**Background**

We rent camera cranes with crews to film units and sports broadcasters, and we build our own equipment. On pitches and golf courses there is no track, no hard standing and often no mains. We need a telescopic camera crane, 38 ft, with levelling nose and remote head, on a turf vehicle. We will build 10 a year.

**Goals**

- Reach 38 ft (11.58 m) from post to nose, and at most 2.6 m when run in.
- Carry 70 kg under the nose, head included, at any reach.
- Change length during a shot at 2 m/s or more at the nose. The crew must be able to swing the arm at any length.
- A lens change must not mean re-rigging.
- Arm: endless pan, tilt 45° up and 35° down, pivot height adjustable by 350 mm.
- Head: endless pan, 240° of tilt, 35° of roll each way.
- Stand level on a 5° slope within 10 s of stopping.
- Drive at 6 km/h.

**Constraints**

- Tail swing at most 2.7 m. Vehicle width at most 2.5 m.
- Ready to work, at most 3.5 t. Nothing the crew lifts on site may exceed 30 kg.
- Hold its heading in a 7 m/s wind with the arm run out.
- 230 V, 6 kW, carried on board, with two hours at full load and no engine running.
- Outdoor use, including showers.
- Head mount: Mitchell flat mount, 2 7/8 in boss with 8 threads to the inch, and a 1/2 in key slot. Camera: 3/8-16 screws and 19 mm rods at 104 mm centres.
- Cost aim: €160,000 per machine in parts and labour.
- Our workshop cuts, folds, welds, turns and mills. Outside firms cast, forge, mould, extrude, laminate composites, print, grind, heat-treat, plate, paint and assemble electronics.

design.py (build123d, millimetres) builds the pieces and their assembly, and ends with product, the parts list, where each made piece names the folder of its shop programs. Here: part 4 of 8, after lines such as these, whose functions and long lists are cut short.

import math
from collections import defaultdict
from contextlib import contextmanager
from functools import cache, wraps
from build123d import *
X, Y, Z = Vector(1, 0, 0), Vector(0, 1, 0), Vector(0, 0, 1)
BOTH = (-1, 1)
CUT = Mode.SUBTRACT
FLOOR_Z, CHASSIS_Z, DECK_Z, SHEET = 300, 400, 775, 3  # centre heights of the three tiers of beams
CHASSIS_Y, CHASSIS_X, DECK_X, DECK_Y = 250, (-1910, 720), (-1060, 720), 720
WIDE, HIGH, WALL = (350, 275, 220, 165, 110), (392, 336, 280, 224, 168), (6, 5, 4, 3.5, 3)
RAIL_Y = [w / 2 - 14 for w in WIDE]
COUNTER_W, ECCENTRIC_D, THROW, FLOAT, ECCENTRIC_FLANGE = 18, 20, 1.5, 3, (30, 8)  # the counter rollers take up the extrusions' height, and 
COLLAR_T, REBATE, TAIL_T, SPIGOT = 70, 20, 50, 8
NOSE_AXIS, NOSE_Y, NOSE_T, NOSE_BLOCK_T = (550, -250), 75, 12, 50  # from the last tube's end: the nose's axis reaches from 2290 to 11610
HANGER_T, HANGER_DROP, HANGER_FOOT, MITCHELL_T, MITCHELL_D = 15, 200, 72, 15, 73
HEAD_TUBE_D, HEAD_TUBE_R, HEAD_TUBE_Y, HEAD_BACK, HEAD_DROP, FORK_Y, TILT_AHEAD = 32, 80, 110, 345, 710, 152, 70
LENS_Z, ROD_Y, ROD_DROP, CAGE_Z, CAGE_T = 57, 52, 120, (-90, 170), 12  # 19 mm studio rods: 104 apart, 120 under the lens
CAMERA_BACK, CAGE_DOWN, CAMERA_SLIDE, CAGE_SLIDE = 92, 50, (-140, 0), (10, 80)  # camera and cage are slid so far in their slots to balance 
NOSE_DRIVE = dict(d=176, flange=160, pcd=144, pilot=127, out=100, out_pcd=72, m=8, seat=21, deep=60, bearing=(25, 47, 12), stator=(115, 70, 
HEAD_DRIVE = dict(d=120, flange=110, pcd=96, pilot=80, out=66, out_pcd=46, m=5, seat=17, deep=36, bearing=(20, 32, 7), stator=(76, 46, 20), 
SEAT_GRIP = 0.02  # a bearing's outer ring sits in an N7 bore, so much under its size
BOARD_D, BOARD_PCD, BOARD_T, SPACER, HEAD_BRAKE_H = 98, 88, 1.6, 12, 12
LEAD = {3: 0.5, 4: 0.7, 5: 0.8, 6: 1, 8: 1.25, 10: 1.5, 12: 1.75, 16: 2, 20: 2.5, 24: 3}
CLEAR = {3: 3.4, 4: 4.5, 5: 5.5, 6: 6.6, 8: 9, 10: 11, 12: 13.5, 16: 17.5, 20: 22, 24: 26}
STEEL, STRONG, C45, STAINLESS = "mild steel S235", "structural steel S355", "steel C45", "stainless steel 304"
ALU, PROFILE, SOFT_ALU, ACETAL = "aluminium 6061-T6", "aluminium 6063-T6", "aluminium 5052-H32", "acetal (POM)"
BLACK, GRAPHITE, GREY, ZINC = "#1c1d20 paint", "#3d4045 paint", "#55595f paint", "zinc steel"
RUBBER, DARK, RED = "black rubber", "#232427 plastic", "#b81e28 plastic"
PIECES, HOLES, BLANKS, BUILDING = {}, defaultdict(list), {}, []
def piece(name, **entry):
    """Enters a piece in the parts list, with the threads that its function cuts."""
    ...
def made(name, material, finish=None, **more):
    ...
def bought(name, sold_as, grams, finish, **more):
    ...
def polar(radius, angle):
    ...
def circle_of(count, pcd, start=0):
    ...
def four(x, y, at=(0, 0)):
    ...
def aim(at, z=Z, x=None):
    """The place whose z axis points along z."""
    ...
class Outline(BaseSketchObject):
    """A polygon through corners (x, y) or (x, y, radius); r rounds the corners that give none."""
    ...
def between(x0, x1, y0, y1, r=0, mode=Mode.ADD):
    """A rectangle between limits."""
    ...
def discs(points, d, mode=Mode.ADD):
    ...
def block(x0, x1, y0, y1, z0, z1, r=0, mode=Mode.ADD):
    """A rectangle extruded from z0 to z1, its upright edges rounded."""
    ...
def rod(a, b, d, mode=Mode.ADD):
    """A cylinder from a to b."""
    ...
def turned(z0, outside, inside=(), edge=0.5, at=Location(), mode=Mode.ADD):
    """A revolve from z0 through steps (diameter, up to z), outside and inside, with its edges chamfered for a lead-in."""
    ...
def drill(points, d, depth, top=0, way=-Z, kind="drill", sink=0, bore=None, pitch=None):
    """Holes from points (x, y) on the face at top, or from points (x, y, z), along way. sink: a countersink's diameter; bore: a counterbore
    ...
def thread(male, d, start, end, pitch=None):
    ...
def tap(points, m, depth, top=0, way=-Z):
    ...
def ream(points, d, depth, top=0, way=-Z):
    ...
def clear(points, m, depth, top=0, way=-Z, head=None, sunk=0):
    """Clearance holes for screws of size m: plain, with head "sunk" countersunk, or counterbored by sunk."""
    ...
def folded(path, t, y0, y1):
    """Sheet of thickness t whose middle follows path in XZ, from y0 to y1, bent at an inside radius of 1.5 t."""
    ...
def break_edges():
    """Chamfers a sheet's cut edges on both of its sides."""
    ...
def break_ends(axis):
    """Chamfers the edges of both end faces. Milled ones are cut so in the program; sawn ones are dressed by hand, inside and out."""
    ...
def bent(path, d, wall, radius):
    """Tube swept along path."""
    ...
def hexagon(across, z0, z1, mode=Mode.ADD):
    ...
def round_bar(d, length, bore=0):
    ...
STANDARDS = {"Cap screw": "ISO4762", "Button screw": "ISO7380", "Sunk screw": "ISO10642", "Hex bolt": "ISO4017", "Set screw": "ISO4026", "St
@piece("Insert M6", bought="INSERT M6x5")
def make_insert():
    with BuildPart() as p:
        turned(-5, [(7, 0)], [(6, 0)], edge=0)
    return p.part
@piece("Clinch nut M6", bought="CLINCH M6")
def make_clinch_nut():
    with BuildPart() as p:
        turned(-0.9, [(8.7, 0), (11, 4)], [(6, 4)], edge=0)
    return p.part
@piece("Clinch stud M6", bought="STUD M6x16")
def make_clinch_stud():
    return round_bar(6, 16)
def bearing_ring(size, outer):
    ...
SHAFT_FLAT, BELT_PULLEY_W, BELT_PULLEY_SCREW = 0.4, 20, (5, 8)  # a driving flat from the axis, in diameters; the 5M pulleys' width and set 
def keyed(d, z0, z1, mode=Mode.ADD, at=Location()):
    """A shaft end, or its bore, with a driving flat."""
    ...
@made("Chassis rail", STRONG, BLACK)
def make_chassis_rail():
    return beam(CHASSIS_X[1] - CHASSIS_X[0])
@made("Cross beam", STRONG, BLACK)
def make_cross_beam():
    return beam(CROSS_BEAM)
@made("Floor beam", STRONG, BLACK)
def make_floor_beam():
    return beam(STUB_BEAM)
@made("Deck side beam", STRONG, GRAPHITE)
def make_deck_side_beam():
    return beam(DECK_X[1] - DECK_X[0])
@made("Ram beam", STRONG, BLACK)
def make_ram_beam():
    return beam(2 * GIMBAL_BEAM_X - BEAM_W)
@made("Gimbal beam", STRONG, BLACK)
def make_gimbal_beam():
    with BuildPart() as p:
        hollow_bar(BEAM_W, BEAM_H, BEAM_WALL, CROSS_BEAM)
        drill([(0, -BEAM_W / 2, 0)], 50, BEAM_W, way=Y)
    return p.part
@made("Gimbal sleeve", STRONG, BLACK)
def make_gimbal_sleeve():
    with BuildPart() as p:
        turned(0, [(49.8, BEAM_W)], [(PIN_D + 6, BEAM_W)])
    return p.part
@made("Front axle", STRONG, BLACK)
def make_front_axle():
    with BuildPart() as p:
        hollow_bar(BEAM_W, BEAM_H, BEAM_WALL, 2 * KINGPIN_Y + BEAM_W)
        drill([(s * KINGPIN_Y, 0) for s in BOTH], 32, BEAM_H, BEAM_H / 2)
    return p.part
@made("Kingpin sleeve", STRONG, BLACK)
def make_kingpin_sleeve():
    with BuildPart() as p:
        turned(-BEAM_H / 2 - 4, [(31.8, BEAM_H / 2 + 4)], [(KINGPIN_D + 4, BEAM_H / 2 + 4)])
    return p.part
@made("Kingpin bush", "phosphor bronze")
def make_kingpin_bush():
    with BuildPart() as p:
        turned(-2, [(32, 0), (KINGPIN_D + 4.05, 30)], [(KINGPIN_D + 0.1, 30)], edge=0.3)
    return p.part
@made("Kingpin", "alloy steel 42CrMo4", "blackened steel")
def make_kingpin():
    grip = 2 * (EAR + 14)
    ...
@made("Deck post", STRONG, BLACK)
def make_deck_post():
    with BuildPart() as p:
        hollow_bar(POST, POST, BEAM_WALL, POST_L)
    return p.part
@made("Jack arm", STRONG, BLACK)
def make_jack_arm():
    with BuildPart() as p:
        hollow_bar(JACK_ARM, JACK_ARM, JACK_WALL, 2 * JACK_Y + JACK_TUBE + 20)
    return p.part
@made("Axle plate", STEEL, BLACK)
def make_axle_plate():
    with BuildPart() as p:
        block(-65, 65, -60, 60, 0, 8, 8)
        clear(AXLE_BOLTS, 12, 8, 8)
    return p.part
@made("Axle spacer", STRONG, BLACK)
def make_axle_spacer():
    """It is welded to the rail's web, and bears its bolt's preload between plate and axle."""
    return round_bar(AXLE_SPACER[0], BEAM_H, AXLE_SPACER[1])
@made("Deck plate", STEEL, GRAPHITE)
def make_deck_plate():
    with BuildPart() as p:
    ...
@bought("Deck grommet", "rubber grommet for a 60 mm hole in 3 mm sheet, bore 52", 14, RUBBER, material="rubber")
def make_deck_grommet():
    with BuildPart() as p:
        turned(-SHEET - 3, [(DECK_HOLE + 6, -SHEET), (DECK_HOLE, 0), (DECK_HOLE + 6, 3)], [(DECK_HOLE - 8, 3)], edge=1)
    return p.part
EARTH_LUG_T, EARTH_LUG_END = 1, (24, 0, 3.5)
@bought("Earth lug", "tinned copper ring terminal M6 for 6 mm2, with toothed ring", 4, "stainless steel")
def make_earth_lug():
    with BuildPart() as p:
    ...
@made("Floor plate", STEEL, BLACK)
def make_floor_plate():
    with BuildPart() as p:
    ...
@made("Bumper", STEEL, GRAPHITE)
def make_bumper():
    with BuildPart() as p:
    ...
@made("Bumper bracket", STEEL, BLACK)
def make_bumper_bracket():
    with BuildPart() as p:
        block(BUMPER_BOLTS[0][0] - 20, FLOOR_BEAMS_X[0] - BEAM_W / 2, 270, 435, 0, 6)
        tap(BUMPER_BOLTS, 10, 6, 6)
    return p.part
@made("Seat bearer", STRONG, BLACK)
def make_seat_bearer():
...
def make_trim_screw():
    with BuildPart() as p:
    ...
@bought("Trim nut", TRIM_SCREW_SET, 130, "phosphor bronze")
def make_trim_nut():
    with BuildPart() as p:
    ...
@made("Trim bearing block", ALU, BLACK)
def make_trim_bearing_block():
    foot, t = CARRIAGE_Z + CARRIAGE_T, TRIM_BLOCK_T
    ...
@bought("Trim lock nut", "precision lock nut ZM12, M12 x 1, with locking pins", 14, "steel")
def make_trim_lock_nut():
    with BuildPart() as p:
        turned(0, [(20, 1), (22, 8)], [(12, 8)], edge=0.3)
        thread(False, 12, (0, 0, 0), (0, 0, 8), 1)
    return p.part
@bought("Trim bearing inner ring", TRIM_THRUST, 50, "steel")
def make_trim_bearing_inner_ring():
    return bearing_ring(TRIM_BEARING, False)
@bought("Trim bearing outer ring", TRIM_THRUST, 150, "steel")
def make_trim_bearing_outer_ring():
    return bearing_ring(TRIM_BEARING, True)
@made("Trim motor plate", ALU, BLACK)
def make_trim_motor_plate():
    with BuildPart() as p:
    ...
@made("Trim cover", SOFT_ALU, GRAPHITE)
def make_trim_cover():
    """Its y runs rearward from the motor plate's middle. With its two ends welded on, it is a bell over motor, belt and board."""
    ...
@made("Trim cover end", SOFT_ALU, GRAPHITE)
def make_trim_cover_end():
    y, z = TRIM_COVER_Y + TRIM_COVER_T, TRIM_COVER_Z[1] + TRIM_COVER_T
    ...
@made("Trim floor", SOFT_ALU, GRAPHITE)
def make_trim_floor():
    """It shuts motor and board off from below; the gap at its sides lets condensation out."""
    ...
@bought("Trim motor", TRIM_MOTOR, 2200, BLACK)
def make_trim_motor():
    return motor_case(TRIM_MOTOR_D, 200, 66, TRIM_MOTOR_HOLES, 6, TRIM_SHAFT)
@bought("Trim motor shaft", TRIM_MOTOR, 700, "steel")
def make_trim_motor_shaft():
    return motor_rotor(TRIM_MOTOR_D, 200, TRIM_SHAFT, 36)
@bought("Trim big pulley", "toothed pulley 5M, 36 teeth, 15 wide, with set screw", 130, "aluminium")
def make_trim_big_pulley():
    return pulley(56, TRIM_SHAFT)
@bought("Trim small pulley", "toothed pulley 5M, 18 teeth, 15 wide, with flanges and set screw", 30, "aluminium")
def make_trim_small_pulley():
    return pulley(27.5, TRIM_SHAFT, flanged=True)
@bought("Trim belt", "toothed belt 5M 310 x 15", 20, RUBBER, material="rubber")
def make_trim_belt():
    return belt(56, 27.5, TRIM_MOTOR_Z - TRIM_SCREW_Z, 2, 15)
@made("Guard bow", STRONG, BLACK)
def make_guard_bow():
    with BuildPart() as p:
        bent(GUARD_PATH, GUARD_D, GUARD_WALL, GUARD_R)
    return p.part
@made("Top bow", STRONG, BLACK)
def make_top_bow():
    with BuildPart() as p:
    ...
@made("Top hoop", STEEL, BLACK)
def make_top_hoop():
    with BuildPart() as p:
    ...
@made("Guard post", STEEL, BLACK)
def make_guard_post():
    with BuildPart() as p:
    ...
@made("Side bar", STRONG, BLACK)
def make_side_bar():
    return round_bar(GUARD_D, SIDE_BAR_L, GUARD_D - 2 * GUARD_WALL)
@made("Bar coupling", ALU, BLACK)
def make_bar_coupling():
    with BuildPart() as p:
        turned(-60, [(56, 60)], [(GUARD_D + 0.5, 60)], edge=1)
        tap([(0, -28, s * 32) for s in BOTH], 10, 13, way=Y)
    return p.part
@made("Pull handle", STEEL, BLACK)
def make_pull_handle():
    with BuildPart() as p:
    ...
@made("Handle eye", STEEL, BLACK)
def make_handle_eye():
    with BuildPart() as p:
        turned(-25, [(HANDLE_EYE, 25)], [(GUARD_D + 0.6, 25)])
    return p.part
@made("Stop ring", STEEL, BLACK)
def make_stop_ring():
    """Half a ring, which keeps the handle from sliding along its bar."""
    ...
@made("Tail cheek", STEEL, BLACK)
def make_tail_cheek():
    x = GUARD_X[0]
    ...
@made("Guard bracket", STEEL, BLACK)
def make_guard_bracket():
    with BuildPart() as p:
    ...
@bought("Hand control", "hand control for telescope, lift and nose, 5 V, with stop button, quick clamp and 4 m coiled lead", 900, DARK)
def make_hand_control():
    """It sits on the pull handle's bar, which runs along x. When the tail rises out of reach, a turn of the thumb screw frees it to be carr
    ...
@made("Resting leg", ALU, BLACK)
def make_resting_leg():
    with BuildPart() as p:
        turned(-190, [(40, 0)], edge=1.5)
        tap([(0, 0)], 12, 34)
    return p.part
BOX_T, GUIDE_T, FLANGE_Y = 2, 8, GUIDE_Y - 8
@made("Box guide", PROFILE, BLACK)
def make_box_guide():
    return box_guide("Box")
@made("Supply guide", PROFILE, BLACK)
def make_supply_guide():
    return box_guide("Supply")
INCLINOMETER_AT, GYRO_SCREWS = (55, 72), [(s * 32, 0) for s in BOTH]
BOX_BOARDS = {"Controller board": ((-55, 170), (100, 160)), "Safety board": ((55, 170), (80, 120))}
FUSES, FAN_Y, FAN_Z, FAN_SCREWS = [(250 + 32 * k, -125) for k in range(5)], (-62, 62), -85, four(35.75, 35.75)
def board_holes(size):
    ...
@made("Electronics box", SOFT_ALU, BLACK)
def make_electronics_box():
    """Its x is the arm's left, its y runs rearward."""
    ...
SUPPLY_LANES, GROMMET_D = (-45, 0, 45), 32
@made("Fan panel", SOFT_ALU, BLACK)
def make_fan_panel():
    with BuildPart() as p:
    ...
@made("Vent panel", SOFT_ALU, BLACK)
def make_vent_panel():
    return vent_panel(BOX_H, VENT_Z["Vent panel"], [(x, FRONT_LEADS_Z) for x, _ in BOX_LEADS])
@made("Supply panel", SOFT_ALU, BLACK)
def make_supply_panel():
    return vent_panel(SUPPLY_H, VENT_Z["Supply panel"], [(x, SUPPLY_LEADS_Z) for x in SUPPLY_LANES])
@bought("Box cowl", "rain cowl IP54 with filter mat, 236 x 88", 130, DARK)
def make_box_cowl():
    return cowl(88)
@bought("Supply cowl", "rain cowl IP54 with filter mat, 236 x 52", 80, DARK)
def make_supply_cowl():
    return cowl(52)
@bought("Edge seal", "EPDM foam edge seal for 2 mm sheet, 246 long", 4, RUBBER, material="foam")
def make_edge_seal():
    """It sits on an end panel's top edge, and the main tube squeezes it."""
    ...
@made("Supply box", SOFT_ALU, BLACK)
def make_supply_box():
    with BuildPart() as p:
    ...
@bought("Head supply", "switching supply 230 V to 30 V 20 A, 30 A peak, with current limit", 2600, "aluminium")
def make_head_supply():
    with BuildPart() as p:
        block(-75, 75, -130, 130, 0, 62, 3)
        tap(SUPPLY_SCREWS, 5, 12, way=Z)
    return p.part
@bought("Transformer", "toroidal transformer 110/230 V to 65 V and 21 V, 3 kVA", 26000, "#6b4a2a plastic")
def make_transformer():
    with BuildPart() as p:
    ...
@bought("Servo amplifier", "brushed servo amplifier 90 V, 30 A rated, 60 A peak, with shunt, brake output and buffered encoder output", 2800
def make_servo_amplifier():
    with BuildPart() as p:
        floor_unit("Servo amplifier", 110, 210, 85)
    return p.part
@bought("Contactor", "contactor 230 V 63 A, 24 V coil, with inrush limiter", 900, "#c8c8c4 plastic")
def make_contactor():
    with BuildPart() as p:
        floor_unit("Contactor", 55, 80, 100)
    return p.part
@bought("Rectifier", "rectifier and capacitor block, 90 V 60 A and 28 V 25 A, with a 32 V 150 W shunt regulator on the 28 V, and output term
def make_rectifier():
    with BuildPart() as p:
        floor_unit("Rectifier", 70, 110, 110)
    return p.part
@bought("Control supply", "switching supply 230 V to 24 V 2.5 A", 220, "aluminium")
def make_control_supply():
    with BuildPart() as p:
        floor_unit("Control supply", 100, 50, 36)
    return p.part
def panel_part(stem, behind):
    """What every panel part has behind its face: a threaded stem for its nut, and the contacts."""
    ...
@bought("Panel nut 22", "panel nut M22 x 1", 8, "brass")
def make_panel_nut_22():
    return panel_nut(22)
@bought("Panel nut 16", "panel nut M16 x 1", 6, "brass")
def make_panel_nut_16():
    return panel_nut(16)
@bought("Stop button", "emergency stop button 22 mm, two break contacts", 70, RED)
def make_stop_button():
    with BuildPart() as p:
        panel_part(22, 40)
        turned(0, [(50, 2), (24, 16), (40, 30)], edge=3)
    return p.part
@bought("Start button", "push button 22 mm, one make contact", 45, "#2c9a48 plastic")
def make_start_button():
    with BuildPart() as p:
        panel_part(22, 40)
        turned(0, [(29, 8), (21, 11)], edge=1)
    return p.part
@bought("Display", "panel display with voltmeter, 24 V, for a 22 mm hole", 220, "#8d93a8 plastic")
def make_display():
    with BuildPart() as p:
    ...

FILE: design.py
@bought("Fuse holder", "panel fuse holder with fuse (60, 25, 7, 4 and 2 A)", 20, DARK)
def make_fuse_holder():
    with BuildPart() as p:
        panel_part(16, 40)
        turned(0, [(22, 3), (17, 12)], edge=1)
    return p.part


@bought("Mains inlet", "locking mains inlet 250 V 32 A with earth", 60, "#2b4f9e plastic")
def make_mains_inlet():
    with BuildPart() as p:
        panel_part(22, 30)
        turned(0, [(36, 3), (28, 24)], edge=1)
    return p.part


@bought("Main breaker", "two-pole main switch and circuit breaker 250 V 32 A, curve D, for a 22 mm hole", 150, DARK)
def make_main_breaker():
    with BuildPart() as p:
        panel_part(22, 40)
        block(-20, 20, -20, 20, 0, 6, 4)
        block(-16, 16, -4, 4, 6, 22, 3)
    return p.part


@bought("Desk socket", "capped panel socket IP67 for the head's desk, RS-485 and HD-SDI, with video splitter", 90, DARK)
def make_desk_socket():
    with BuildPart() as p:
        panel_part(22, 30)
        turned(0, [(34, 3), (27, 16)], edge=1)
    return p.part


@bought("Grommet", "membrane grommet IP67 for a 32 mm hole in 2 mm sheet, for cables to 25", 4, RUBBER, material="rubber")
def make_grommet():  # the membrane that closes round the cables is left off
    with BuildPart() as p:
        turned(-2.5, [(GROMMET_D + 5, 0), (GROMMET_D, BOX_T), (GROMMET_D + 5, BOX_T + 2.5)], [(25, BOX_T + 2.5)], edge=0)
    return p.part


@bought("Fan", "fan 80 x 25, 24 V 2 W", 80, DARK)
def make_fan():
    with BuildPart() as p:
        with BuildSketch():
            RectangleRounded(80, 80, 4)
            Circle(38, mode=CUT)
            Circle(17)
            with PolarLocations(0, 7):
                Outline((14, -3), (38.5, -2), (37, 11), (14, 3))
        extrude(amount=25)
        tap(FAN_SCREWS, 4, 12, way=Z)
    return p.part


@bought("Board spacer", "hexagon spacer M3 x 12, female both ends", 1.9, "brass")
def make_board_spacer():
    with BuildPart() as p:
        hexagon(5.5, 0, SPACER)
        tap([(0, 0)], 3, SPACER, SPACER)
    return p.part


def pillar(high):
    with BuildPart() as p:
        hexagon(5.5, 0, high)
        rod((0, 0, -12), (0, 0, 0), 3)
        thread(True, 3, (0, 0, 0), (0, 0, -12))
        tap([(0, 0)], 3, 8, high)
    return p.part


@bought("Board pillar", "hexagon spacer M3 x 12, male and female", 2.8, "brass")
def make_board_pillar():
    return pillar(SPACER)


@bought("Long pillar", "hexagon spacer M3 x 24, male and female", 5.5, "brass")
def make_long_pillar():
    return pillar(SPACER + HEAD_BRAKE_H)


def square_board(name):
    size = BOX_BOARDS[name][1]
    with BuildPart() as p:
        block(-size[0] / 2, size[0] / 2, -size[1] / 2, size[1] / 2, 0, BOARD_T, 3)
        drill(board_holes(size), 3.2, BOARD_T, BOARD_T)
    return p.part


@made("Controller board", "FR4", "green plastic")
def make_controller_board():
    return square_board("Controller board")


@made("Safety board", "FR4", "green plastic")
def make_safety_board():
    return square_board("Safety board")


BOARD_EYE = 24
DRIVER_PLUGS = {"supply": (-1, 30), "encoder": (-41, 2), "bus": (40, 7), "brake": (40, -7), "motor": (0, -41.5)}


@made("Driver board", "FR4", "green plastic")
def make_driver_board():
    with BuildPart() as p:
        turned(0, [(BOARD_D, BOARD_T)], [(BOARD_EYE, BOARD_T)], edge=0)
        drill(circle_of(3, BOARD_PCD, 90), 3.2, BOARD_T, BOARD_T)
    return p.part


# ================================================================ servo joints: one size for the nose, one for the head's three axes
MOUNT_T, WIRE_TUBE_D, SHIELD_T = 12, 12, 7
GENERATOR_GRIP, CIRCLIP_T, CIRCLIP_LAND, CIRCLIPS = 0.02, 1.2, 3, {19: (18, 2.5), 24: (22.9, 3)}  # a wave generator's interference; DIN 471 by shaft: the groove's diameter and the ring's width
GLAND_D, GLAND_L, GLAND_LEADS, GLAND_UP = 20, 22, {6: -3, 4: 4}, 25  # the nose motor's two leads: diameter, and place across the gland


def levels(size):
    """Heights above the output face: where the housing starts, the front bearing, the stator, the bearing shield and the shaft's end."""
    web = size["deep"] + 2
    stator = web + size["bearing"][2] + 6
    shield = stator + size["stator"][2] + 5
    return size["seat"] + MOUNT_T, web, stator, shield, shield + SHIELD_T + (10 + HEAD_BRAKE_H if size is HEAD_DRIVE else 42)


def flange_bolts(size):
    return circle_of(6, size["pcd"], 30)


def output_bolts(size):
    return circle_of(6, size["out_pcd"])


def rear_bolts(size):
    return circle_of(6 if size is NOSE_DRIVE else 4, (size["d"] + size["rear"]) / 2, 45 if size is HEAD_DRIVE else 30)


def shield_bolts(size):
    return circle_of(3, BOARD_PCD if size is HEAD_DRIVE else 128, 90)


def sensor_bolts(size):
    return circle_of(2, size["sensor"] + 10, 90)


def reducer_case(size):
    with BuildPart() as p:
        turned(3, [(size["flange"], size["seat"]), (size["pilot"], size["deep"])], [(size["out"] + 0.06, 8), (size["out"] + 6.06, 14), (size["out"] + 0.06, size["deep"])], edge=0)
        clear(flange_bolts(size), size["m"], size["seat"] - 3, 3, Z, sunk=size["m"] + 0.5)
    return p.part


def reducer_output(size):
    with BuildPart() as p:
        turned(0, [(size["out"], 8.03), (size["out"] + 6, 13.97), (size["out"], size["deep"])], [(WIRE_TUBE_D + 0.05 if size is HEAD_DRIVE else 0, size["seat"] + 2), (size["out"] - 2, size["deep"])], edge=0)
        tap(output_bolts(size), size["m"], size["seat"] + 1, way=Z)
    return p.part


def wave_generator(size):
    with BuildPart() as p:
        rod((0, 0, size["seat"] + 6), (0, 0, size["deep"]), size["out"] - 2.1)
        keyed(size["bearing"][0] - 1 - GENERATOR_GRIP, size["seat"] + 6, size["deep"], CUT)
    return p.part


def joint_housing(size):
    start, web, stator, shield, _ = levels(size)
    _, race, width = size["bearing"]
    with BuildPart() as p:
        turned(start, [(size["d"], size["end"])], [(size["pilot"] + 0.04, web - 1), (race - 4, web + 1), (race - SEAT_GRIP, web + 1 + width), (size["stator"][0] - 6, stator), (size["stator"][0] + 0.04, shield), (size["rear"], size["end"])])
        tap(flange_bolts(size), size["m"], 3 * size["m"] + 2, start, Z)
        tap(shield_bolts(size), 3 if size is HEAD_DRIVE else 5, 13 if size is HEAD_DRIVE else 17, shield)
        tap(rear_bolts(size), 3 if size is HEAD_DRIVE else 8, 10 if size is HEAD_DRIVE else 24, size["end"])
        if size is NOSE_DRIVE:
            drill([(size["d"] / 2, 0, shield + GLAND_UP)], GLAND_D, (size["d"] - size["rear"]) / 2 + 2, way=-X, kind="tap", pitch=1.5)
    return p.part


def rotor_flat(size):
    """The flat that drives the wave generator: its distance from the axis, its length and the shaft's diameter."""
    return 0.4 * (size["bearing"][0] - 1), size["deep"] - size["seat"] - 6 + CIRCLIP_LAND, size["bearing"][0] - 1


def rotor_shaft(size):
    _, web, _, shield, end = levels(size)
    seat, _, width = size["bearing"]
    face = size["seat"] + 6
    with BuildPart() as p:
        turned(face - CIRCLIP_LAND, [(seat - 1, size["deep"]), (seat + 0.01, web + 1 + width), (seat + 4, shield + SHIELD_T - 2 - width), (seat + 0.01, shield + SHIELD_T - 2), (seat - 1, end)], [(WIRE_TUBE_D + 1, end)], edge=0.3)
        turned(face - CIRCLIP_T - 0.1, [(seat, face)], [(CIRCLIPS[seat - 1][0], face)], edge=0, mode=CUT)
        block(rotor_flat(size)[0], seat, -seat, seat, face - CIRCLIP_LAND, size["deep"], mode=CUT)
    return p.part


def circlip(size):
    """It holds the wave generator against the shaft's shoulder, and takes the gear's pull into the cup. Its lugs are left off"""
    groove, width = CIRCLIPS[size["bearing"][0] - 1]
    with BuildPart() as p:
        turned(-CIRCLIP_T, [(groove + 2 * width, 0)], [(groove, 0)], edge=0)
        block(0, groove, -1.5, 1.5, -CIRCLIP_T, 0, mode=CUT)
    return p.part


def gland(d, pitch, length, stem, leads):
    """A cable gland with its shoulder on z = 0, as closed on its leads."""
    with BuildPart() as p:
        turned(-stem, [(d, 0), (d + 2, length)], edge=0.5)
        for z in (0, 0.4 * length):
            hexagon(d + 3 + (d > 10), z, z + 0.3 * length)
        for lead, y in leads.items():
            rod((0, y, -stem), (0, y, length), lead, CUT)
        thread(True, d, (0, 0, 0), (0, 0, -stem), pitch)
    return p.part


def bearing_shield(size):
    _, race, width = size["bearing"]
    with BuildPart() as p:
        turned(SHIELD_T - 2 - width - 0.2, [(race + 8, 0), (size["rear"] - 0.06, SHIELD_T)], [(race - SEAT_GRIP, SHIELD_T - 1.8), (race - 4, SHIELD_T)], edge=0.3)
        clear(shield_bolts(size), 3 if size is HEAD_DRIVE else 5, SHIELD_T, SHIELD_T)
        drill([polar(size["stator"][0] / 2 - 5, -90 if size is HEAD_DRIVE else 0)], 8, SHIELD_T, SHIELD_T)
        tap(sensor_bolts(size), 3, SHIELD_T, SHIELD_T)
    return p.part


def stator(size):
    outside, bore, length = size["stator"]
    with BuildPart() as p:
        turned(-3, [(outside - 8, 0), (outside, length), (outside - 8, length + 3)], [(bore + 4, 0), (bore, length), (bore + 4, length + 3)], edge=0)
    return p.part


def magnet_rotor(size):
    return round_bar(size["stator"][1] - 1, size["stator"][2] - 4, size["bearing"][0] + 4.04)


def encoder_stator(size, high):
    """The read head, and the brake's coil under it."""
    _, race, _ = size["bearing"]
    with BuildPart() as p:
        turned(0, [(size["sensor"] + 20, 2), (size["sensor"], high)], [(race + 2.5, high)], edge=0)
        clear(sensor_bolts(size), 3, 2, 2)
    return p.part


def encoder_ring(size, high):
    return round_bar(size["bearing"][1] + 1.5, high - 2, size["bearing"][0] - 0.96)


NOSE_REDUCER, HEAD_REDUCER = "strain wave reducer size 40, 160:1, with crossed roller output bearing", "strain wave reducer size 25, 100:1, with crossed roller output bearing"
NOSE_MOTOR, HEAD_MOTOR = "frameless brushless motor 115 x 40, 28 V, 4 N m at 10 A rated, 7 N m at 18 A peak", "frameless brushless motor 76 x 20, 30 V, 0.55 N m at 5 A rated, 1.1 N m at 10 A peak"
NOSE_BRAKE, HEAD_ENCODER = "spring-applied brake 24 V 8 N m with multi-turn absolute encoder, SPI", "multi-turn absolute ring encoder 5 V, 19 bit, SPI, on a spring-applied brake 24 V 0.32 N m"


@bought("Nose reducer", NOSE_REDUCER, 2600, "steel")
def make_nose_reducer():
    return reducer_case(NOSE_DRIVE)


@bought("Nose flexspline", NOSE_REDUCER, 1900, "steel")
def make_nose_flexspline():
    return reducer_output(NOSE_DRIVE)


@bought("Nose wave generator", NOSE_REDUCER, 350, "steel")
def make_nose_wave_generator():
    return wave_generator(NOSE_DRIVE)


@bought("Nose circlip", "circlip DIN 471 24 x 1.2", 1.8, "blackened steel", material="spring steel")
def make_nose_circlip():
    return circlip(NOSE_DRIVE)


@bought("Twin gland", "cable gland M20 x 1.5, IP68, with an insert for a 6 and a 4 mm lead, set with thread sealant", 14, DARK)
def make_twin_gland():
    return gland(GLAND_D, 1.5, GLAND_L, 9, GLAND_LEADS)


@made("Nose housing", ALU, "#2c3138 paint")
def make_nose_housing():
    return joint_housing(NOSE_DRIVE)


@made("Nose rotor shaft", "stainless steel 303")
def make_nose_rotor_shaft():
    return rotor_shaft(NOSE_DRIVE)


@made("Nose bearing shield", ALU)
def make_nose_bearing_shield():
    return bearing_shield(NOSE_DRIVE)


@bought("Nose stator", NOSE_MOTOR, 1700, "copper")
def make_nose_stator():
    return stator(NOSE_DRIVE)


@bought("Nose rotor", NOSE_MOTOR, 480, "steel")
def make_nose_rotor():
    return magnet_rotor(NOSE_DRIVE)


@bought("Nose brake", NOSE_BRAKE, 650, DARK)
def make_nose_brake():
    return encoder_stator(NOSE_DRIVE, 38)


@bought("Nose brake hub", NOSE_BRAKE, 200, "steel")
def make_nose_brake_hub():
    return encoder_ring(NOSE_DRIVE, 38)


@piece("Nose bearing inner ring", bought="BEARING 6005")
def make_nose_bearing_inner_ring():
    return bearing_ring(NOSE_DRIVE["bearing"], False)


@piece("Nose bearing outer ring", bought="BEARING 6005")
def make_nose_bearing_outer_ring():
    return bearing_ring(NOSE_DRIVE["bearing"], True)


@bought("Head reducer", HEAD_REDUCER, 600, "blackened steel")
def make_head_reducer():
    return reducer_case(HEAD_DRIVE)


@bought("Head flexspline", HEAD_REDUCER, 410, "steel")
def make_head_flexspline():
    return reducer_output(HEAD_DRIVE)


@bought("Head wave generator", HEAD_REDUCER, 90, "steel")
def make_head_wave_generator():
    return wave_generator(HEAD_DRIVE)


@bought("Head circlip", "circlip DIN 471 19 x 1.2", 1.2, "blackened steel", material="spring steel")
def make_head_circlip():
    return circlip(HEAD_DRIVE)


@bought("Cover gland", "cable gland M8 x 1.25, IP68, for a 4 mm lead, with O-ring", 6, "stainless steel")
def make_cover_gland():
    return gland(8, LEAD[8], 14, 5, {4: 0})


@made("Head housing", ALU, "#2c3138 paint")
def make_head_housing():
    return joint_housing(HEAD_DRIVE)


@made("Head rotor shaft", "stainless steel 303")
def make_head_rotor_shaft():
    return rotor_shaft(HEAD_DRIVE)


@made("Head bearing shield", ALU)
def make_head_bearing_shield():
    return bearing_shield(HEAD_DRIVE)


@bought("Head stator", HEAD_MOTOR, 340, "copper")
def make_head_stator():
    return stator(HEAD_DRIVE)


@bought("Head rotor", HEAD_MOTOR, 90, "steel")
def make_head_rotor():
    return magnet_rotor(HEAD_DRIVE)


@bought("Head encoder", HEAD_ENCODER, 85, DARK)
def make_head_encoder():
    return encoder_stator(HEAD_DRIVE, 9 + HEAD_BRAKE_H)


@bought("Head encoder hub", HEAD_ENCODER, 70, "steel")
def make_head_encoder_hub():
    return encoder_ring(HEAD_DRIVE, 9 + HEAD_BRAKE_H)


@piece("Head bearing inner ring", bought="BEARING 6804")
def make_head_bearing_inner_ring():
    return bearing_ring(HEAD_DRIVE["bearing"], False)


@piece("Head bearing outer ring", bought="BEARING 6804")
def make_head_bearing_outer_ring():
    return bearing_ring(HEAD_DRIVE["bearing"], True)


SLIP_RING, SLIP_RING_SCREWS, COVER_T = "capsule slip ring IP65, 2 ways of 24 A and 8 of 2 A, with HD-SDI", circle_of(3, 32, 30), 4
COVER_HOLE = 45


@made("Joint cover", ALU, BLACK)
def make_joint_cover():
    with BuildPart() as p:
        turned(0, [(HEAD_DRIVE["d"], COVER_T), (76, COVER_T + 8)], [(20.2, COVER_T), (52, COVER_T + 8)], edge=1)
        clear(rear_bolts(HEAD_DRIVE), 3, COVER_T, COVER_T)
        tap(SLIP_RING_SCREWS, 3, COVER_T, COVER_T)
        tap([(0, COVER_HOLE)], 8, COVER_T, COVER_T)
    return p.part


SLIP_RING_Z = levels(HEAD_DRIVE)[4] + 4 - HEAD_DRIVE["end"] - COVER_T


@bought("Slip ring", SLIP_RING, 40, DARK)
def make_slip_ring():
    with BuildPart() as p:
        turned(SLIP_RING_Z, [(20, 0), (40, 3)], [(9.6, -2), (0, 3)], edge=0)
        clear(SLIP_RING_SCREWS, 3, 3, 3)
    return p.part


@bought("Slip ring rotor", SLIP_RING, 10, "brass")
def make_slip_ring_rotor():
    return round_bar(9.53, 6 - SLIP_RING_Z - 2.1)


@made("Wire tube", STAINLESS)
def make_wire_tube():
    end = levels(HEAD_DRIVE)[4] + 3
    with BuildPart() as p:
        turned(2, [(WIRE_TUBE_D, end)], [(9, end)], edge=0.3)
        ream([(0, 0)], 9.5, 8, end)
    return p.part


# ================================================================ nose: x along the arm from the last tube's end
NOSE_BLOCK_H, NOSE_BOLTS = HIGH[4] / 2 + 20, [(15, z) for z in (-75, -18, 18, 75)]
NOSE_BOX, NOSE_BOX_LEAN, NOSE_BOX_SCREWS = (300, -125), 36, [(s * 70, 22) for s in BOTH]


def on_nose_box(x, z):
    c, s = polar(1, NOSE_BOX_LEAN)
    return NOSE_BOX[0] + x * c + z * s, NOSE_BOX[1] - x * s + z * c


@made("Nose block", ALU, GRAPHITE)
def make_nose_block():
    face = NOSE_BLOCK_T - REBATE
    with BuildPart() as p:
        with BuildSketch(Plane.XY.offset(-REBATE)):
            RectangleRounded(2 * NOSE_Y, 2 * NOSE_BLOCK_H + 44, 3)
            RectangleRounded(60, 110, 15, mode=CUT)
        extrude(amount=NOSE_BLOCK_T)
        with BuildSketch(Plane.XY.offset(-REBATE)):
            between(-WIDE[4] / 2 - FLOAT / 2, WIDE[4] / 2 + FLOAT / 2, -HIGH[4] / 2 - FLOAT, HIGH[4] / 2 + 0.3, 5.2)  # it hangs on the tube's top, as the collars do
            between(RAIL_Y[4] - 32, RAIL_Y[4] - 12, -HIGH[4] / 2 - 8 - FLOAT, 10 - HIGH[4] / 2, 5.2)
        extrude(amount=REBATE, mode=CUT)
        port_holes(ports(4), face, face, sunk=12)
        for s in BOTH:
            tap([(s * NOSE_Y, z, x) for x, z in NOSE_BOLTS], 8, 21, way=-s * X)
        tap([(loom_y(4), -NOSE_BLOCK_H - 22, 5)], 6, 16, way=Y)
    return p.part


def nose_plate(size, bolts):
    """An arched side plate, its ring bored to size."""
    x, z = NOSE_AXIS
    with BuildPart() as p:
        with BuildSketch():
            Outline((-REBATE, NOSE_BLOCK_H, 6), (55, 122, 80), (135, 100, 80), (250, -15, 300), (370, -102, 300), (x + 25, z + 86), (x - 72, z - 52), (400, -235, 200), (305, -172, 300), (170, -122, 300), (-REBATE, -NOSE_BLOCK_H, 6))
            discs([NOSE_AXIS], NOSE_DRIVE["d"] + 8)
            Outline((48, 88), (48, -52), (132, 30), r=9, mode=CUT)
            Outline((62, -76), (152, 10), (250, -88), (160, -96), r=9, mode=CUT)
            discs([NOSE_AXIS], size, CUT)
        extrude(amount=NOSE_T)
        break_edges()
        clear(NOSE_BOLTS, 8, NOSE_T, NOSE_T)
        clear([on_nose_box(*at) for at in NOSE_BOX_SCREWS], 3, NOSE_T, NOSE_T)
        clear([(x + a, z + b) for a, b in bolts], 8, NOSE_T, NOSE_T)
    return p.part


@made("Nose drive plate", ALU, GREY)
def make_nose_drive_plate():
    return nose_plate(NOSE_DRIVE["pilot"] + 0.6, flange_bolts(NOSE_DRIVE))


@made("Nose idler plate", ALU, GREY)
def make_nose_idler_plate():
    return nose_plate(NOSE_DRIVE["pilot"] + 0.6, rear_bolts(NOSE_DRIVE))


HANGER_Y, HANGER_BEARING = NOSE_Y + NOSE_DRIVE["seat"] + NOSE_T, (50, 72, 12)


@made("Nose cap", ALU, "aluminium")
def make_nose_cap():
    seat = NOSE_DRIVE["seat"]
    with BuildPart() as p:
        turned(-4, [(NOSE_DRIVE["pilot"], 0), (NOSE_DRIVE["d"], 12), (56, seat), (HANGER_BEARING[0] + 0.01, seat + HANGER_BEARING[2])])
        clear(rear_bolts(NOSE_DRIVE), 8, 12, 12, sunk=6)
    return p.part


@bought("Hanger bearing inner ring", "ball bearing 6910-2RS", 45, "steel")
def make_hanger_bearing_inner_ring():
    return bearing_ring(HANGER_BEARING, False)


@bought("Hanger bearing outer ring", "ball bearing 6910-2RS", 85, "steel")
def make_hanger_bearing_outer_ring():
    return bearing_ring(HANGER_BEARING, True)


def hanger(bore):
    with BuildSketch() as outline:
        Circle(64)
        for s in BOTH:
            Outline((0, 0), (s * 63, 0), (s * (HANGER_FOOT + 12), -110, 300), (s * (HANGER_FOOT + 12), -HANGER_DROP), (s * (HANGER_FOOT - 12), -HANGER_DROP), (s * (HANGER_FOOT - 14), -105, 100), (s * 30, -62, 30), (0, -62))
        Circle(bore / 2, mode=CUT)
    extrude(outline.sketch, HANGER_T)


def hanger_feet():
    tap([(s * HANGER_FOOT, -HANGER_DROP, HANGER_T / 2) for s in BOTH], 8, 28, way=Y)


@made("Drive hanger", ALU, GRAPHITE)
def make_drive_hanger():
    with BuildPart() as p:
        hanger(44)
        clear(output_bolts(NOSE_DRIVE), 8, HANGER_T, HANGER_T)
        hanger_feet()
    return p.part


@made("Idler hanger", ALU, GRAPHITE)
def make_idler_hanger():
    with BuildPart() as p:
        hanger(HANGER_BEARING[1] - 5)
        rod((0, 0, HANGER_T - HANGER_BEARING[2]), (0, 0, HANGER_T), HANGER_BEARING[1] - SEAT_GRIP, CUT)
        hanger_feet()
    return p.part


MITCHELL_KEY, KEY_GRIP = (-58, 0), 0.02  # a 12 mm pin, pressed into the head's base, keys it in the mount's 1/2 inch slot


@made("Mitchell plate", ALU, BLACK)
def make_mitchell_plate():
    """Mitchell flat mount: a hole for the 2 7/8 inch boss, and a slot for the key."""
    with BuildPart() as p:
        with BuildSketch():
            RectangleRounded(2 * HANGER_FOOT + 30, 2 * (HANGER_Y + HANGER_T) + 8, 12)
            Circle(MITCHELL_D / 2 + 0.5, mode=CUT)
            with Locations(MITCHELL_KEY):
                SlotOverall(20, 12.7, mode=CUT)
        extrude(amount=MITCHELL_T)
        clear(four(HANGER_FOOT, HANGER_Y + HANGER_T / 2), 8, MITCHELL_T, MITCHELL_T)
    return p.part


NOSE_TRAY_PATH = [(s * (NOSE_Y - 1.5), z) for s in BOTH for z in (62, 1.5)[::-s]]
LID_T, LID_HALF, LID_WALL, LID_END, LID_FOOT, LID_TOP, GASKET_T = 1.5, 62, 100.75, 118, 5, 84.75, 3  # the lid squeezes its gasket to 2
NOSE_LID_PATH = [(s * x, z) for s in BOTH for x, z in ((LID_END, LID_FOOT + LID_T / 2), (LID_WALL - LID_T / 2, LID_FOOT + LID_T / 2), (LID_WALL - LID_T / 2, LID_TOP - LID_T / 2))[::-s]]
NOSE_PLUGS, NOSE_LID_SCREWS, MOTOR_SOCKET, LID_SOCKET = [(-45, -25), (20, -25), (-10, 30)], four(110, 50), (LID_WALL, -25, 45), (-LID_WALL, 0, 45)


@made("Nose tray", SOFT_ALU, BLACK)
def make_nose_tray():
    """Its y runs back up the nose."""
    with BuildPart() as p:
        folded(NOSE_TRAY_PATH, 3, -122, 122)
        for s in BOTH:
            tap([(s * NOSE_Y, y, z) for y, z in NOSE_BOX_SCREWS], 3, 3, way=-s * X)
        tap(circle_of(3, BOARD_PCD, 90) + [(y, x) for x, y in NOSE_LID_SCREWS], 3, 3, 3)
    return p.part


@made("Nose lid", SOFT_ALU, BLACK)
def make_nose_lid():
    with BuildPart() as p:
        folded(NOSE_LID_PATH, LID_T, -LID_HALF, LID_HALF)
        break_edges()
        clear(NOSE_LID_SCREWS, 3, LID_T, LID_FOOT + LID_T)
        drill(NOSE_PLUGS, 22.5, LID_T, LID_TOP)
        drill([MOTOR_SOCKET], 22.5, LID_T, way=-X)
        drill([LID_SOCKET], 22.5, LID_T, way=X)
    return p.part


@made("Nose lid side", SOFT_ALU, BLACK)
def make_nose_lid_side():
    with BuildPart() as p:
        with BuildSketch():
            half = [(LID_END, LID_FOOT, 0), (LID_END, LID_FOOT + 5, 2), (LID_WALL, LID_FOOT + 12, 3), (LID_WALL, LID_TOP, 2.5 * LID_T)]
            Outline(*half, *[(-x, z, r) for x, z, r in half[::-1]])
        extrude(amount=LID_T)
        break_edges()
    return p.part


@bought("Nose gasket", "self-adhesive closed-cell EPDM foam 3 thick, cut to size", 4, RUBBER, material="foam")
def make_nose_gasket():
    with BuildPart() as p:
        block(-LID_END, LID_END, -LID_HALF - 5, LID_HALF + 5, 0, GASKET_T, 2)
        block(4 - LID_WALL, LID_WALL - 4, 5 - LID_HALF, LID_HALF - 5, 0, GASKET_T, 4, CUT)
        clear(NOSE_LID_SCREWS, 3, GASKET_T, GASKET_T)
    return p.part


@bought("Nose socket", "keyed circular socket IP67 with plug, 8 pins, 20 A", 60, "#e0671f plastic")
def make_nose_socket():
    with BuildPart() as p:
        panel_part(22, 20)
        turned(0, [(30, 22), (20, 40)], edge=1)
    return p.part


@bought("Loom socket", "keyed circular socket IP67 with plug and cable clamp, 12 pins of 20 A and one coaxial", 120, BLACK)
def make_loom_socket():
    with BuildPart() as p:
        panel_part(22, 20)
        turned(0, [(36, 22), (30, 34)], edge=1)
    return p.part


# ================================================================ remote head
ADAPTER_T, BOSS_L = 10, 38


@made("Mitchell base", ALU, BLACK)
def make_mitchell_base():
    """Mitchell boss: 2 7/8 inch, 8 threads to the inch."""
    with BuildPart() as p:
        turned(-ADAPTER_T, [(140, 0), (MITCHELL_D, 8), (MITCHELL_D - 5, 14), (MITCHELL_D, BOSS_L)], [(16, BOSS_L)])
        thread(True, MITCHELL_D, (0, 0, BOSS_L), (0, 0, 14), 3.175)
        clear(output_bolts(HEAD_DRIVE), 5, BOSS_L + ADAPTER_T, BOSS_L, sunk=BOSS_L)
        ream([MITCHELL_KEY], 12 - KEY_GRIP, ADAPTER_T)
    return p.part


@bought("Castle nut", "Mitchell castle nut", 350, "aluminium")
def make_castle_nut():
    with BuildPart() as p:
        turned(0, [(100, 28)], [(MITCHELL_D, 28)], edge=0)
        with PolarLocations(44, 6):
            with Locations((0, 0, 28)):
                Box(24, 16, 20, mode=CUT)
        thread(False, MITCHELL_D, (0, 0, 0), (0, 0, 28), 3.175)
    return p.part


CLAMP, CLAMP_BOLTS = (100, 52, 46), [(-38, -21), (38, 21), (-38, 21), (38, -21)]
YOKE_BOLTS = [(x, s * HEAD_TUBE_Y + y) for s in BOTH for x, y in CLAMP_BOLTS]


@made("Yoke plate", ALU, GRAPHITE)
def make_yoke_plate():
    with BuildPart() as p:
        with BuildSketch():
            RectangleRounded(CLAMP[0] + 4, 2 * HEAD_TUBE_Y + CLAMP[1] + 4, 10)
            Circle(HEAD_DRIVE["d"] / 2 + 6)
            Circle(HEAD_DRIVE["pilot"] / 2 + 0.3, mode=CUT)
        extrude(amount=MOUNT_T)
        clear(flange_bolts(HEAD_DRIVE) + YOKE_BOLTS, 5, MOUNT_T, MOUNT_T)
    return p.part


@made("Tube clamp", ALU, BLACK)
def make_tube_clamp():
    with BuildPart() as p:
        block(-CLAMP[0] / 2, CLAMP[0] / 2, -CLAMP[1] / 2, CLAMP[1] / 2, 0, CLAMP[2])
        drill([(-CLAMP[0] / 2, 0, CLAMP[2] / 2)], HEAD_TUBE_D + 0.25, CLAMP[0], way=X)
        tap(CLAMP_BOLTS, 5, 13, way=Z)
        tap([(0, -CLAMP[1] / 2, CLAMP[2] / 2)], 8, 13, way=Y)
    return p.part

@bought("Thumb screw", "knurled thumb screw M8 x 14 with soft tip", 20, "#d01f3c plastic")
def make_thumb_screw():
    with BuildPart() as p:
        turned(-14, [(8, 0), (24, 14)], edge=1)
        thread(True, 8, (0, 0, 0), (0, 0, -14))
    return p.part


PAN_FACE = -HANGER_DROP - MITCHELL_T - ADAPTER_T
TUBE_OFF = levels(HEAD_DRIVE)[0] + CLAMP[2] / 2
HEAD_TUBE_PATH = [(130, 0, PAN_FACE - TUBE_OFF), (-HEAD_BACK, 0, PAN_FACE - TUBE_OFF), (-HEAD_BACK, 0, -HEAD_DROP - 80)]
TUBE_STOPS = [Vector(HEAD_TUBE_PATH[0]) - X * 12, Vector(HEAD_TUBE_PATH[2]) + Z * 12]  # bolts that catch a slackened clamp


@made("Head tube", "aluminium 6061-T4", GRAPHITE)
def make_head_tube():
    with BuildPart() as p:
        bent(HEAD_TUBE_PATH, HEAD_TUBE_D, 3, HEAD_TUBE_R)
        clear([at + Y * (HEAD_TUBE_D / 2) for at in TUBE_STOPS], 6, HEAD_TUBE_D, way=-Y)
    return p.part


FORK_BEAM_T, FORK_H = 20, 76
FORK_BACK = HEAD_BACK - TUBE_OFF
FORK_ARM_Y, FORK_ARM_L = FORK_Y + HEAD_DRIVE["seat"], FORK_BACK + TILT_AHEAD
FORK_BOLTS = (-24, 0, 24)


@made("Fork beam", ALU, GRAPHITE)
def make_fork_beam():
    with BuildPart() as p:
        with BuildSketch():
            between(-FORK_ARM_Y, 45, -FORK_H / 2, FORK_H / 2, 2)
            with Locations((-82, 0)):
                SlotOverall(70, 32, mode=CUT)
            Circle(10, mode=CUT)
        extrude(amount=FORK_BEAM_T)
        clear(output_bolts(HEAD_DRIVE), 5, FORK_BEAM_T, FORK_BEAM_T, sunk=6)
        tap([(-FORK_ARM_Y, z, FORK_BEAM_T / 2) for z in FORK_BOLTS], 8, 28, way=X)
    return p.part


@made("Fork arm", ALU, GRAPHITE)
def make_fork_arm():
    with BuildPart() as p:
        with BuildSketch():
            Circle(HEAD_DRIVE["d"] / 2 + 6)
            Outline((0, 50), (-FORK_ARM_L - 6, FORK_H / 2, 6), (-FORK_ARM_L - 6, -FORK_H / 2, 6), (0, -50))
            Circle(HEAD_DRIVE["pilot"] / 2 + 0.3, mode=CUT)
            with Locations((-142, 0), (-268, 0)):
                SlotOverall(96, 26, mode=CUT)
        extrude(amount=MOUNT_T)
        break_edges()
        clear(flange_bolts(HEAD_DRIVE), 5, MOUNT_T, MOUNT_T)
        clear([(FORK_BEAM_T / 2 - FORK_ARM_L, z) for z in FORK_BOLTS], 8, MOUNT_T, MOUNT_T)
    return p.part


CAGE_IN, CAGE_BOLTS, CAGE_POSTS, CAGE_FAR = 2 * CAGE_T - FORK_Y, (-45, 0, 45), [(-45, 125), (45, 125)], 175
CAMERA_BOLTS, TOP_RODS_Y, TOP_ROD_Z, TOP_BLOCK_BOLTS = [(-45, 0), (35, 0)], (90, 150), 14, [(s * 12, 120) for s in BOTH]


HUB_BOLTS, TOP_RODS_X, WASHERS = (44, 20), -240, {8: (8.4, 16, 1.6), 10: (10.5, 20, 2)}


def washer(m):
    bore, d, t = WASHERS[m]
    return round_bar(d, t, bore)


@piece("Washer M8", bought="ISO7089 M8")
def make_washer_m8():
    return washer(8)


@piece("Washer M10", bought="ISO7089 M10")
def make_washer_m10():
    return washer(10)


@made("Tilt hub", ALU, BLACK)
def make_tilt_hub():
    with BuildPart() as p:
        with BuildSketch():
            RectangleRounded(2 * HUB_BOLTS[0] + 24, 68, 10)
            Circle(10, mode=CUT)
        extrude(amount=CAGE_T)
        clear(output_bolts(HEAD_DRIVE), 5, CAGE_T, 0, Z, sunk=5.5)
        tap(four(*HUB_BOLTS), 8, CAGE_T, CAGE_T)
    return p.part


@made("Cage side", ALU, BLACK)
def make_cage_side():
    """Four screws clamp it on the tilt hub through two upright slots."""
    with BuildPart() as p:
        with BuildSketch():
            between(-62, 62, CAGE_Z[0] - CAGE_T, CAGE_Z[1] + CAGE_T, 8)
            between(-20, 20, CAGE_SLIDE[0] - 60, CAGE_Z[1] - 30, 15, CUT)
            with Locations(*[(s * HUB_BOLTS[0], sum(CAGE_SLIDE) / 2) for s in BOTH]):
                SlotCenterToCenter(CAGE_SLIDE[1] - CAGE_SLIDE[0] + 2 * HUB_BOLTS[1], CLEAR[8], rotation=90, mode=CUT)
        extrude(amount=CAGE_T)
        clear([(x, z) for x in CAGE_BOLTS for z in (CAGE_Z[0] - CAGE_T / 2, CAGE_Z[1] + CAGE_T / 2)], 6, CAGE_T, CAGE_T)
    return p.part


def cage_plate(windows, slot=()):
    with BuildSketch() as outline:
        tail = [(x, s * 45) for s in (1, -1) for x in (-62, slot[0] - 20)[::s]] if slot else []
        Outline((-62, CAGE_IN, 0), (62, CAGE_IN, 0), (62, CAGE_FAR), (-62, CAGE_FAR), *tail, r=15)
        for y0, y1 in windows:
            between(-35, 35, y0, y1, 12, CUT)
        if slot:
            with Locations((sum(slot) / 2, 0)):
                SlotCenterToCenter(slot[1] - slot[0], CLEAR[10], mode=CUT)
    extrude(outline.sketch, CAGE_T)
    break_edges()
    tap([(x, CAGE_IN, CAGE_T / 2) for x in CAGE_BOLTS], 6, 20, way=Y)
    clear(CAGE_POSTS, 8, CAGE_T, CAGE_T)


@made("Camera platform", ALU, BLACK)
def make_camera_platform():
    """The camera's two screws clamp it and its bridge anywhere along the slot."""
    with BuildPart() as p:
        cage_plate([(-95, -35), (35, 100)], [x + slide for (x, _), slide in zip(CAMERA_BOLTS, CAMERA_SLIDE)])
    return p.part


GYRO_AT = (0, -70)


@made("Cage top", ALU, BLACK)
def make_cage_top():
    with BuildPart() as p:
        cage_plate([(-25, 60)])
        tap(TOP_BLOCK_BOLTS, 6, CAGE_T, CAGE_T)
        tap([(GYRO_AT[0] + x, GYRO_AT[1] + y) for x, y in GYRO_SCREWS], 4, CAGE_T, CAGE_T)
    return p.part


@made("Cage post", ALU, BLACK)
def make_cage_post():
    length = CAGE_Z[1] - CAGE_Z[0]
    with BuildPart() as p:
        turned(0, [(19, length)])
        tap([(0, 0)], 8, 22, length)
        tap([(0, 0)], 8, 22, 0, Z)
    return p.part


@bought("Gyro unit", "inertial unit with three gyros and three accelerometers, 5 V, RS-485", 150, DARK)
def make_gyro_unit():
    with BuildPart() as p:
        block(-25, 25, -30, 30, 0, 34, 6)
        block(-40, 40, -12, 12, 0, 4, 5)
        clear(GYRO_SCREWS, 4, 4, 4)
    return p.part


ROD_Z, CAMERA_Z = LENS_Z - ROD_DROP, LENS_Z - 85


@made("Bridge plate", ALU, BLACK)
def make_bridge_plate():
    """19 mm studio bridge: the rods lie 104 apart and 120 under the lens."""
    high = CAMERA_Z - CAGE_Z[0]
    with BuildPart() as p:
        block(-60, 60, -70, 70, 0, high)
        drill([(-60, s * ROD_Y, ROD_Z - CAGE_Z[0]) for s in BOTH], 19.25, 120, way=X)
        clear(CAMERA_BOLTS, 10, high, high)
        for s in BOTH:
            tap([(0, s * 70, ROD_Z - CAGE_Z[0])], 8, 11, way=-s * Y)
    return p.part


@made("Lens rod", PROFILE, BLACK)
def make_lens_rod():
    with BuildPart() as p:
        add(round_bar(19, 590, 13))
        break_ends(Axis.Z)
    return p.part


@made("Top rod", PROFILE, BLACK)
def make_top_rod():
    return round_bar(15, 470)


LENS_D, LENS_FRONT, SUPPORT_X = 76, 60, 450


@made("Lens support", ALU, BLACK)
def make_lens_support():
    with BuildPart() as p:
        with BuildSketch():
            half = [(ROD_Y + 18, -16, 8), (ROD_Y + 18, 16, 8), (14, 20, 10), (14, ROD_DROP - 52, 10), (28, ROD_DROP - 22, 0)]
            Outline(*half, *[(-y, z, r) for y, z, r in half[::-1]])
            discs([(0, ROD_DROP)], LENS_D + 0.4, CUT)
        extrude(amount=15)
        drill([(s * ROD_Y, 0) for s in BOTH], 19.25, 15, 15)
        tap([(-ROD_Y - 18, 0, 7.5)], 8, 11, way=X)
    return p.part


@made("Rod block", ALU, BLACK)
def make_rod_block():
    with BuildPart() as p:
        block(-20, 20, TOP_RODS_Y[0] - 16, TOP_RODS_Y[1] + 16, 0, 2 * TOP_ROD_Z)
        drill([(-20, y, TOP_ROD_Z) for y in TOP_RODS_Y], 15.25, 40, way=X)
        clear(TOP_BLOCK_BOLTS, 6, 2 * TOP_ROD_Z, 2 * TOP_ROD_Z)
        tap([(0, y) for y in TOP_RODS_Y], 6, 9, 2 * TOP_ROD_Z)
    return p.part


LENS_BOLTS = circle_of(4, 108, 45)  # a screwed flange for the PL mount


@bought("Camera", "digital cine camera 24 V 90 W with PL mount and battery", 6500, DARK)
def make_camera():
    with BuildPart() as p:
        block(-150, LENS_FRONT, -70, 70, CAMERA_Z, LENS_Z + 80, 14)
        block(-210, -150, -50, 50, CAMERA_Z + 8, LENS_Z + 62, 8)
        for k in range(6):
            block(-135 + 14 * k, -129 + 14 * k, -70, -66, CAMERA_Z + 30, LENS_Z + 55, mode=CUT)
        block(-120, 20, -14, 14, LENS_Z + 80, LENS_Z + 96, 6)
        tap(CAMERA_BOLTS, 10, 20, CAMERA_Z, Z)
        tap([(LENS_FRONT, y, LENS_Z + z) for y, z in LENS_BOLTS], 4, 12, way=-X)
    return p.part


@bought("Snorkel lens", "snorkel lens system with 45 degree prism and taking lens", 4200, "#3b424e paint")
def make_snorkel_lens():
    elbow = 680 - LENS_FRONT
    with BuildPart() as p:
        turned(0, [(120, 6), (80, 50), (96, 95), (88, 110), (96, 160), (84, 235), (90, 255), (LENS_D, elbow - 75), (84, elbow - 55), (56, elbow - 20)], edge=2)
        block(-30, 30, -30, 30, elbow - 25, elbow + 24, 8)
        turned(10, [(44, 50), (38, 125), (48, 152)], [(0, 146), (36, 152)], edge=1.5, at=aim((0, 0, elbow), Y + Z))
        clear(LENS_BOLTS, 4, 6, 6)
    return p.part


def rod_rider():
    """The foot with which an accessory grips the two top rods, whose middle is the origin."""
    half = (TOP_RODS_Y[1] - TOP_RODS_Y[0]) / 2
    block(-14, 14, -half - 16, half + 16, -13, 13, 3)
    for s in BOTH:
        rod((-14, s * half, 0), (14, s * half, 0), 15.1, CUT)
    tap([(0, half + 16, 0)], 8, 11, way=-Y)


@bought("Range finder", "ultrasonic range finder 12 V with twin horns, on a 15 mm rod bridge", 450, "#2f333c plastic")
def make_range_finder():
    with BuildPart() as p:
        block(-12, 12, -14, 14, -62, -10)
        block(-20, 20, -48, 48, -88, -50, 6)
        for s in BOTH:
            turned(20, [(34, 60), (42, 95)], [(0, 65), (36, 95)], edge=1, at=aim((0, s * 26, -69), X))
        rod_rider()
    return p.part


@bought("Video link", "wireless video transmitter 12 V 20 W, on a 15 mm rod bridge", 650, GREY)
def make_video_link():
    with BuildPart() as p:
        block(-55, 75, -45, 45, 12, 52, 8)
        for y in (-30, 0, 30):
            rod((62, y, 52), (62, y, 100), 9)
        rod_rider()
    return p.part


@bought("Focus unit", "lens motor controller 24 V 30 W, on a 15 mm rod bridge", 550, "#23413f plastic")
def make_focus_unit():
    with BuildPart() as p:
        block(-35, 35, -42, 42, 12, 48, 6)
        rod((0, -75, 30), (0, -42, 30), 30)
        rod_rider()
    return p.part


# ================================================================ assembly: every copy's place, body and step
PLACES, BODIES, STEPS, SCREWS = defaultdict(list), defaultdict(list), [[]], {}
JOINS, JOINTS, COUPLES, LOOPS, STOPS, DRIVES, CABLES = [], [], [], [], [], [], []


def listed(vector):
    return [round(v, 6) for v in vector]

class Link:
    """A body, and the frame in which its pieces are placed."""

    def __init__(self, body, frame=Location()):
        self.body, self.frame = body, frame
        BODIES[body]

    def at(self, place, body=None):
        return Link(body or self.body, self.frame * place)

    def point(self, *p):
        return listed((self.frame * Pos(Vector(*p))).position)

    def way(self, v):
        return listed(Vector(self.point(v)) - self.frame.position)

    def place(self, name, place=Location()):
        PLACES[name].append(self.frame * place)
        BODIES[self.body].append(f"{name}-{len(PLACES[name])}")
        return BODIES[self.body][-1]

    def step(self, copies, way=Z, **how):
        """These copies go in together, coming from way."""
        if "path" in how:
            how["path"] = [self.way(move) for move in how["path"]]
        STEPS[-1].append({"put": copies, **(how if "path" in how or "in_place" in how else {"from": self.way(way), "travel": 600, **how})})

    def put(self, name, place=Location(), way=Z, **joins):
        """One copy; weld=, press=, glue= and the like name what it is joined to."""
        how = {key: joins.pop(key) for key in ("path", "in_place", "travel") if key in joins}
        copy = self.place(name, place)
        self.step([copy], way, **how)
        for kind, others in joins.items():
            JOINS.extend([copy, other, kind] for other in ([others] if isinstance(others, str) else others))
        return copy

    def screws(self, kind, d, length, points, top=0, way=Z, travel=0, path=None):
        """Screws whose heads bear at points, and which come from way."""
        size = f"M{d}x{length}"
        name = f"{kind} {size}"
        SCREWS[name], PIECES[name] = (kind, d, length), {"bought": f"{STANDARDS[kind]} {size}"}
        copies = [self.place(name, aim((*p, top) if len(tuple(p)) == 2 else p, way)) for p in points]
        self.step(copies, way, **{"path": path} if path else {"travel": travel or length + 5})
        return copies

    def nut(self, d, at, way=Z, kind="Nut", travel=600):
        PIECES[f"{kind} M{d}"] = {"bought": f"{STANDARDS[kind]} M{d}"}
        return self.put(f"{kind} M{d}", aim(at, way), way, travel=travel)

    def joint(self, name, kind, on, at=(0, 0, 0), axis=Z, span=None, **more):
        JOINTS.append({"name": name, "type": kind, "on": on.body, "moves": self.body, "at": self.point(at), "axis": self.way(axis), **({"range": list(span)} if span else {}), **more})

    @contextmanager
    def group(self, name, way=Z, **how):
        """What is built aside first, and then goes in from way."""
        STEPS.append([])
        yield
        steps = STEPS.pop()
        STEPS[-1].append({"group": name, "steps": steps})
        self.step(["@" + name], way, **how)

    def via(self, point, way):
        """A point of a cable's way."""
        return [self.body, self.point(point), self.way(Vector(way).normalized())]

    def run(self, radius, *corners):
        """A cable's way from corner to corner on this link, bent at radius."""
        corners = [Vector(c) for c in corners]
        legs = [(b - a).normalized() for a, b in zip(corners, corners[1:])]
        stops = [(corners[0], legs[0])]
        for corner, a, b in zip(corners[1:], legs, legs[1:]):
            back = radius * math.tan(math.radians(a.get_angle(b)) / 2)
            stops += [(corner - a * back, a), (corner + b * back, b)]
        stops.append((corners[-1], legs[-1]))
        return [self.via(*stop) for k, stop in enumerate(stops) if not k or (stop[0] - stops[k - 1][0]).length > 0.5]

    def lead(self, d, *corners, **look):
        """A cable that stays on this link."""
        cable(d, *self.run(3.2 * d, *corners), **look)

    def half_turn(self, x, y, z, radius, way):
        """A rope's way round a wheel whose axis is y: it comes along way at z + radius, and goes back at z - radius."""
        up = Z * math.copysign(1, radius)
        return [self.via(Vector(x, y, z) + (up * c + way * s) * abs(radius), way * c - up * s) for c, s in circle_of(8, 2)[:5]]


def couple(follows, drive, between, **how):
    COUPLES.append({"follows": follows, "drive": drive, "between": between, **how})


def roped(follows, drive, ratio):
    """A joint that another moves through a rope, cable or hose."""
    COUPLES.append({"follows": follows, "drive": drive, "ratio": ratio, "cable": True})


def stop(joint, at, *between):
    STOPS.append({"joint": joint, "at": at, "between": list(between)})


def cable(d, *through, finish=RUBBER):
    CABLES.append({"d": d, "finish": finish, "through": list(through)})


def bearing(name, inner, outer, place, way, press_in=None, press_on=None):
    """A bearing's two rings on two links, placed in the outer link's frame."""
    rings = [Link(inner.body, outer.frame).place(f"{name} inner ring", place), outer.place(f"{name} outer ring", place)]
    outer.step(rings, way)
    JOINS.extend([ring, other, "press"] for ring, other in zip(rings, (press_on, press_in)) if other)
    return rings


def belt_pulley(shaft, name, seat, bore):
    """A pulley on its shaft from seat on, lined up with its mate and then set with thread locker."""
    copy, (m, length) = shaft.put(name, Pos(0, 0, seat), travel=30), BELT_PULLEY_SCREW
    shaft.screws("Set screw", m, length, [(SHAFT_FLAT * bore + length, 0, seat + BELT_PULLEY_W / 2)], way=X, travel=30)
    return copy


def panel_mount(link, name, sheet, stem=22, **way_in):
    link.put(name, travel=50)
    link.put(f"Panel nut {stem}", Pos(0, 0, -sheet - 4), -Z, **way_in or {"travel": 42})


def earth_point(link, at, way, *toward):
    """Earth lugs under an M6 screw, on metal that is masked from the paint. Gives each lug's frame."""
    lugs = [link.at(aim(Vector(at) + way * k * EARTH_LUG_T, way, x)) for k, x in enumerate(toward)]
    for lug in lugs:
        lug.put("Earth lug", travel=20)
    link.screws("Button screw", 6, 10, [Vector(at) + way * len(lugs) * EARTH_LUG_T], way=way)
    return lugs


ACROSS, UPRIGHT, ENDWISE = Rot(0, 0, 90), Rot(0, -90, 0), Plane.YZ.location


def sideways(y):
    """A plate drawn in XY stands in XZ, from y toward -y."""
    return Pos(0, y, 0) * Plane.XZ.location


def flank(side, y, t):
    """A plate of thickness t on that side, with its inner face at y."""
    return sideways(y + t if side > 0 else -y)


# ---------------------------------------------------------------- vehicle
car, kingpin_sleeves = Link("vehicle"), {}
rails = [car.put("Chassis rail", Pos(sum(CHASSIS_X) / 2, -CHASSIS_Y, CHASSIS_Z))]
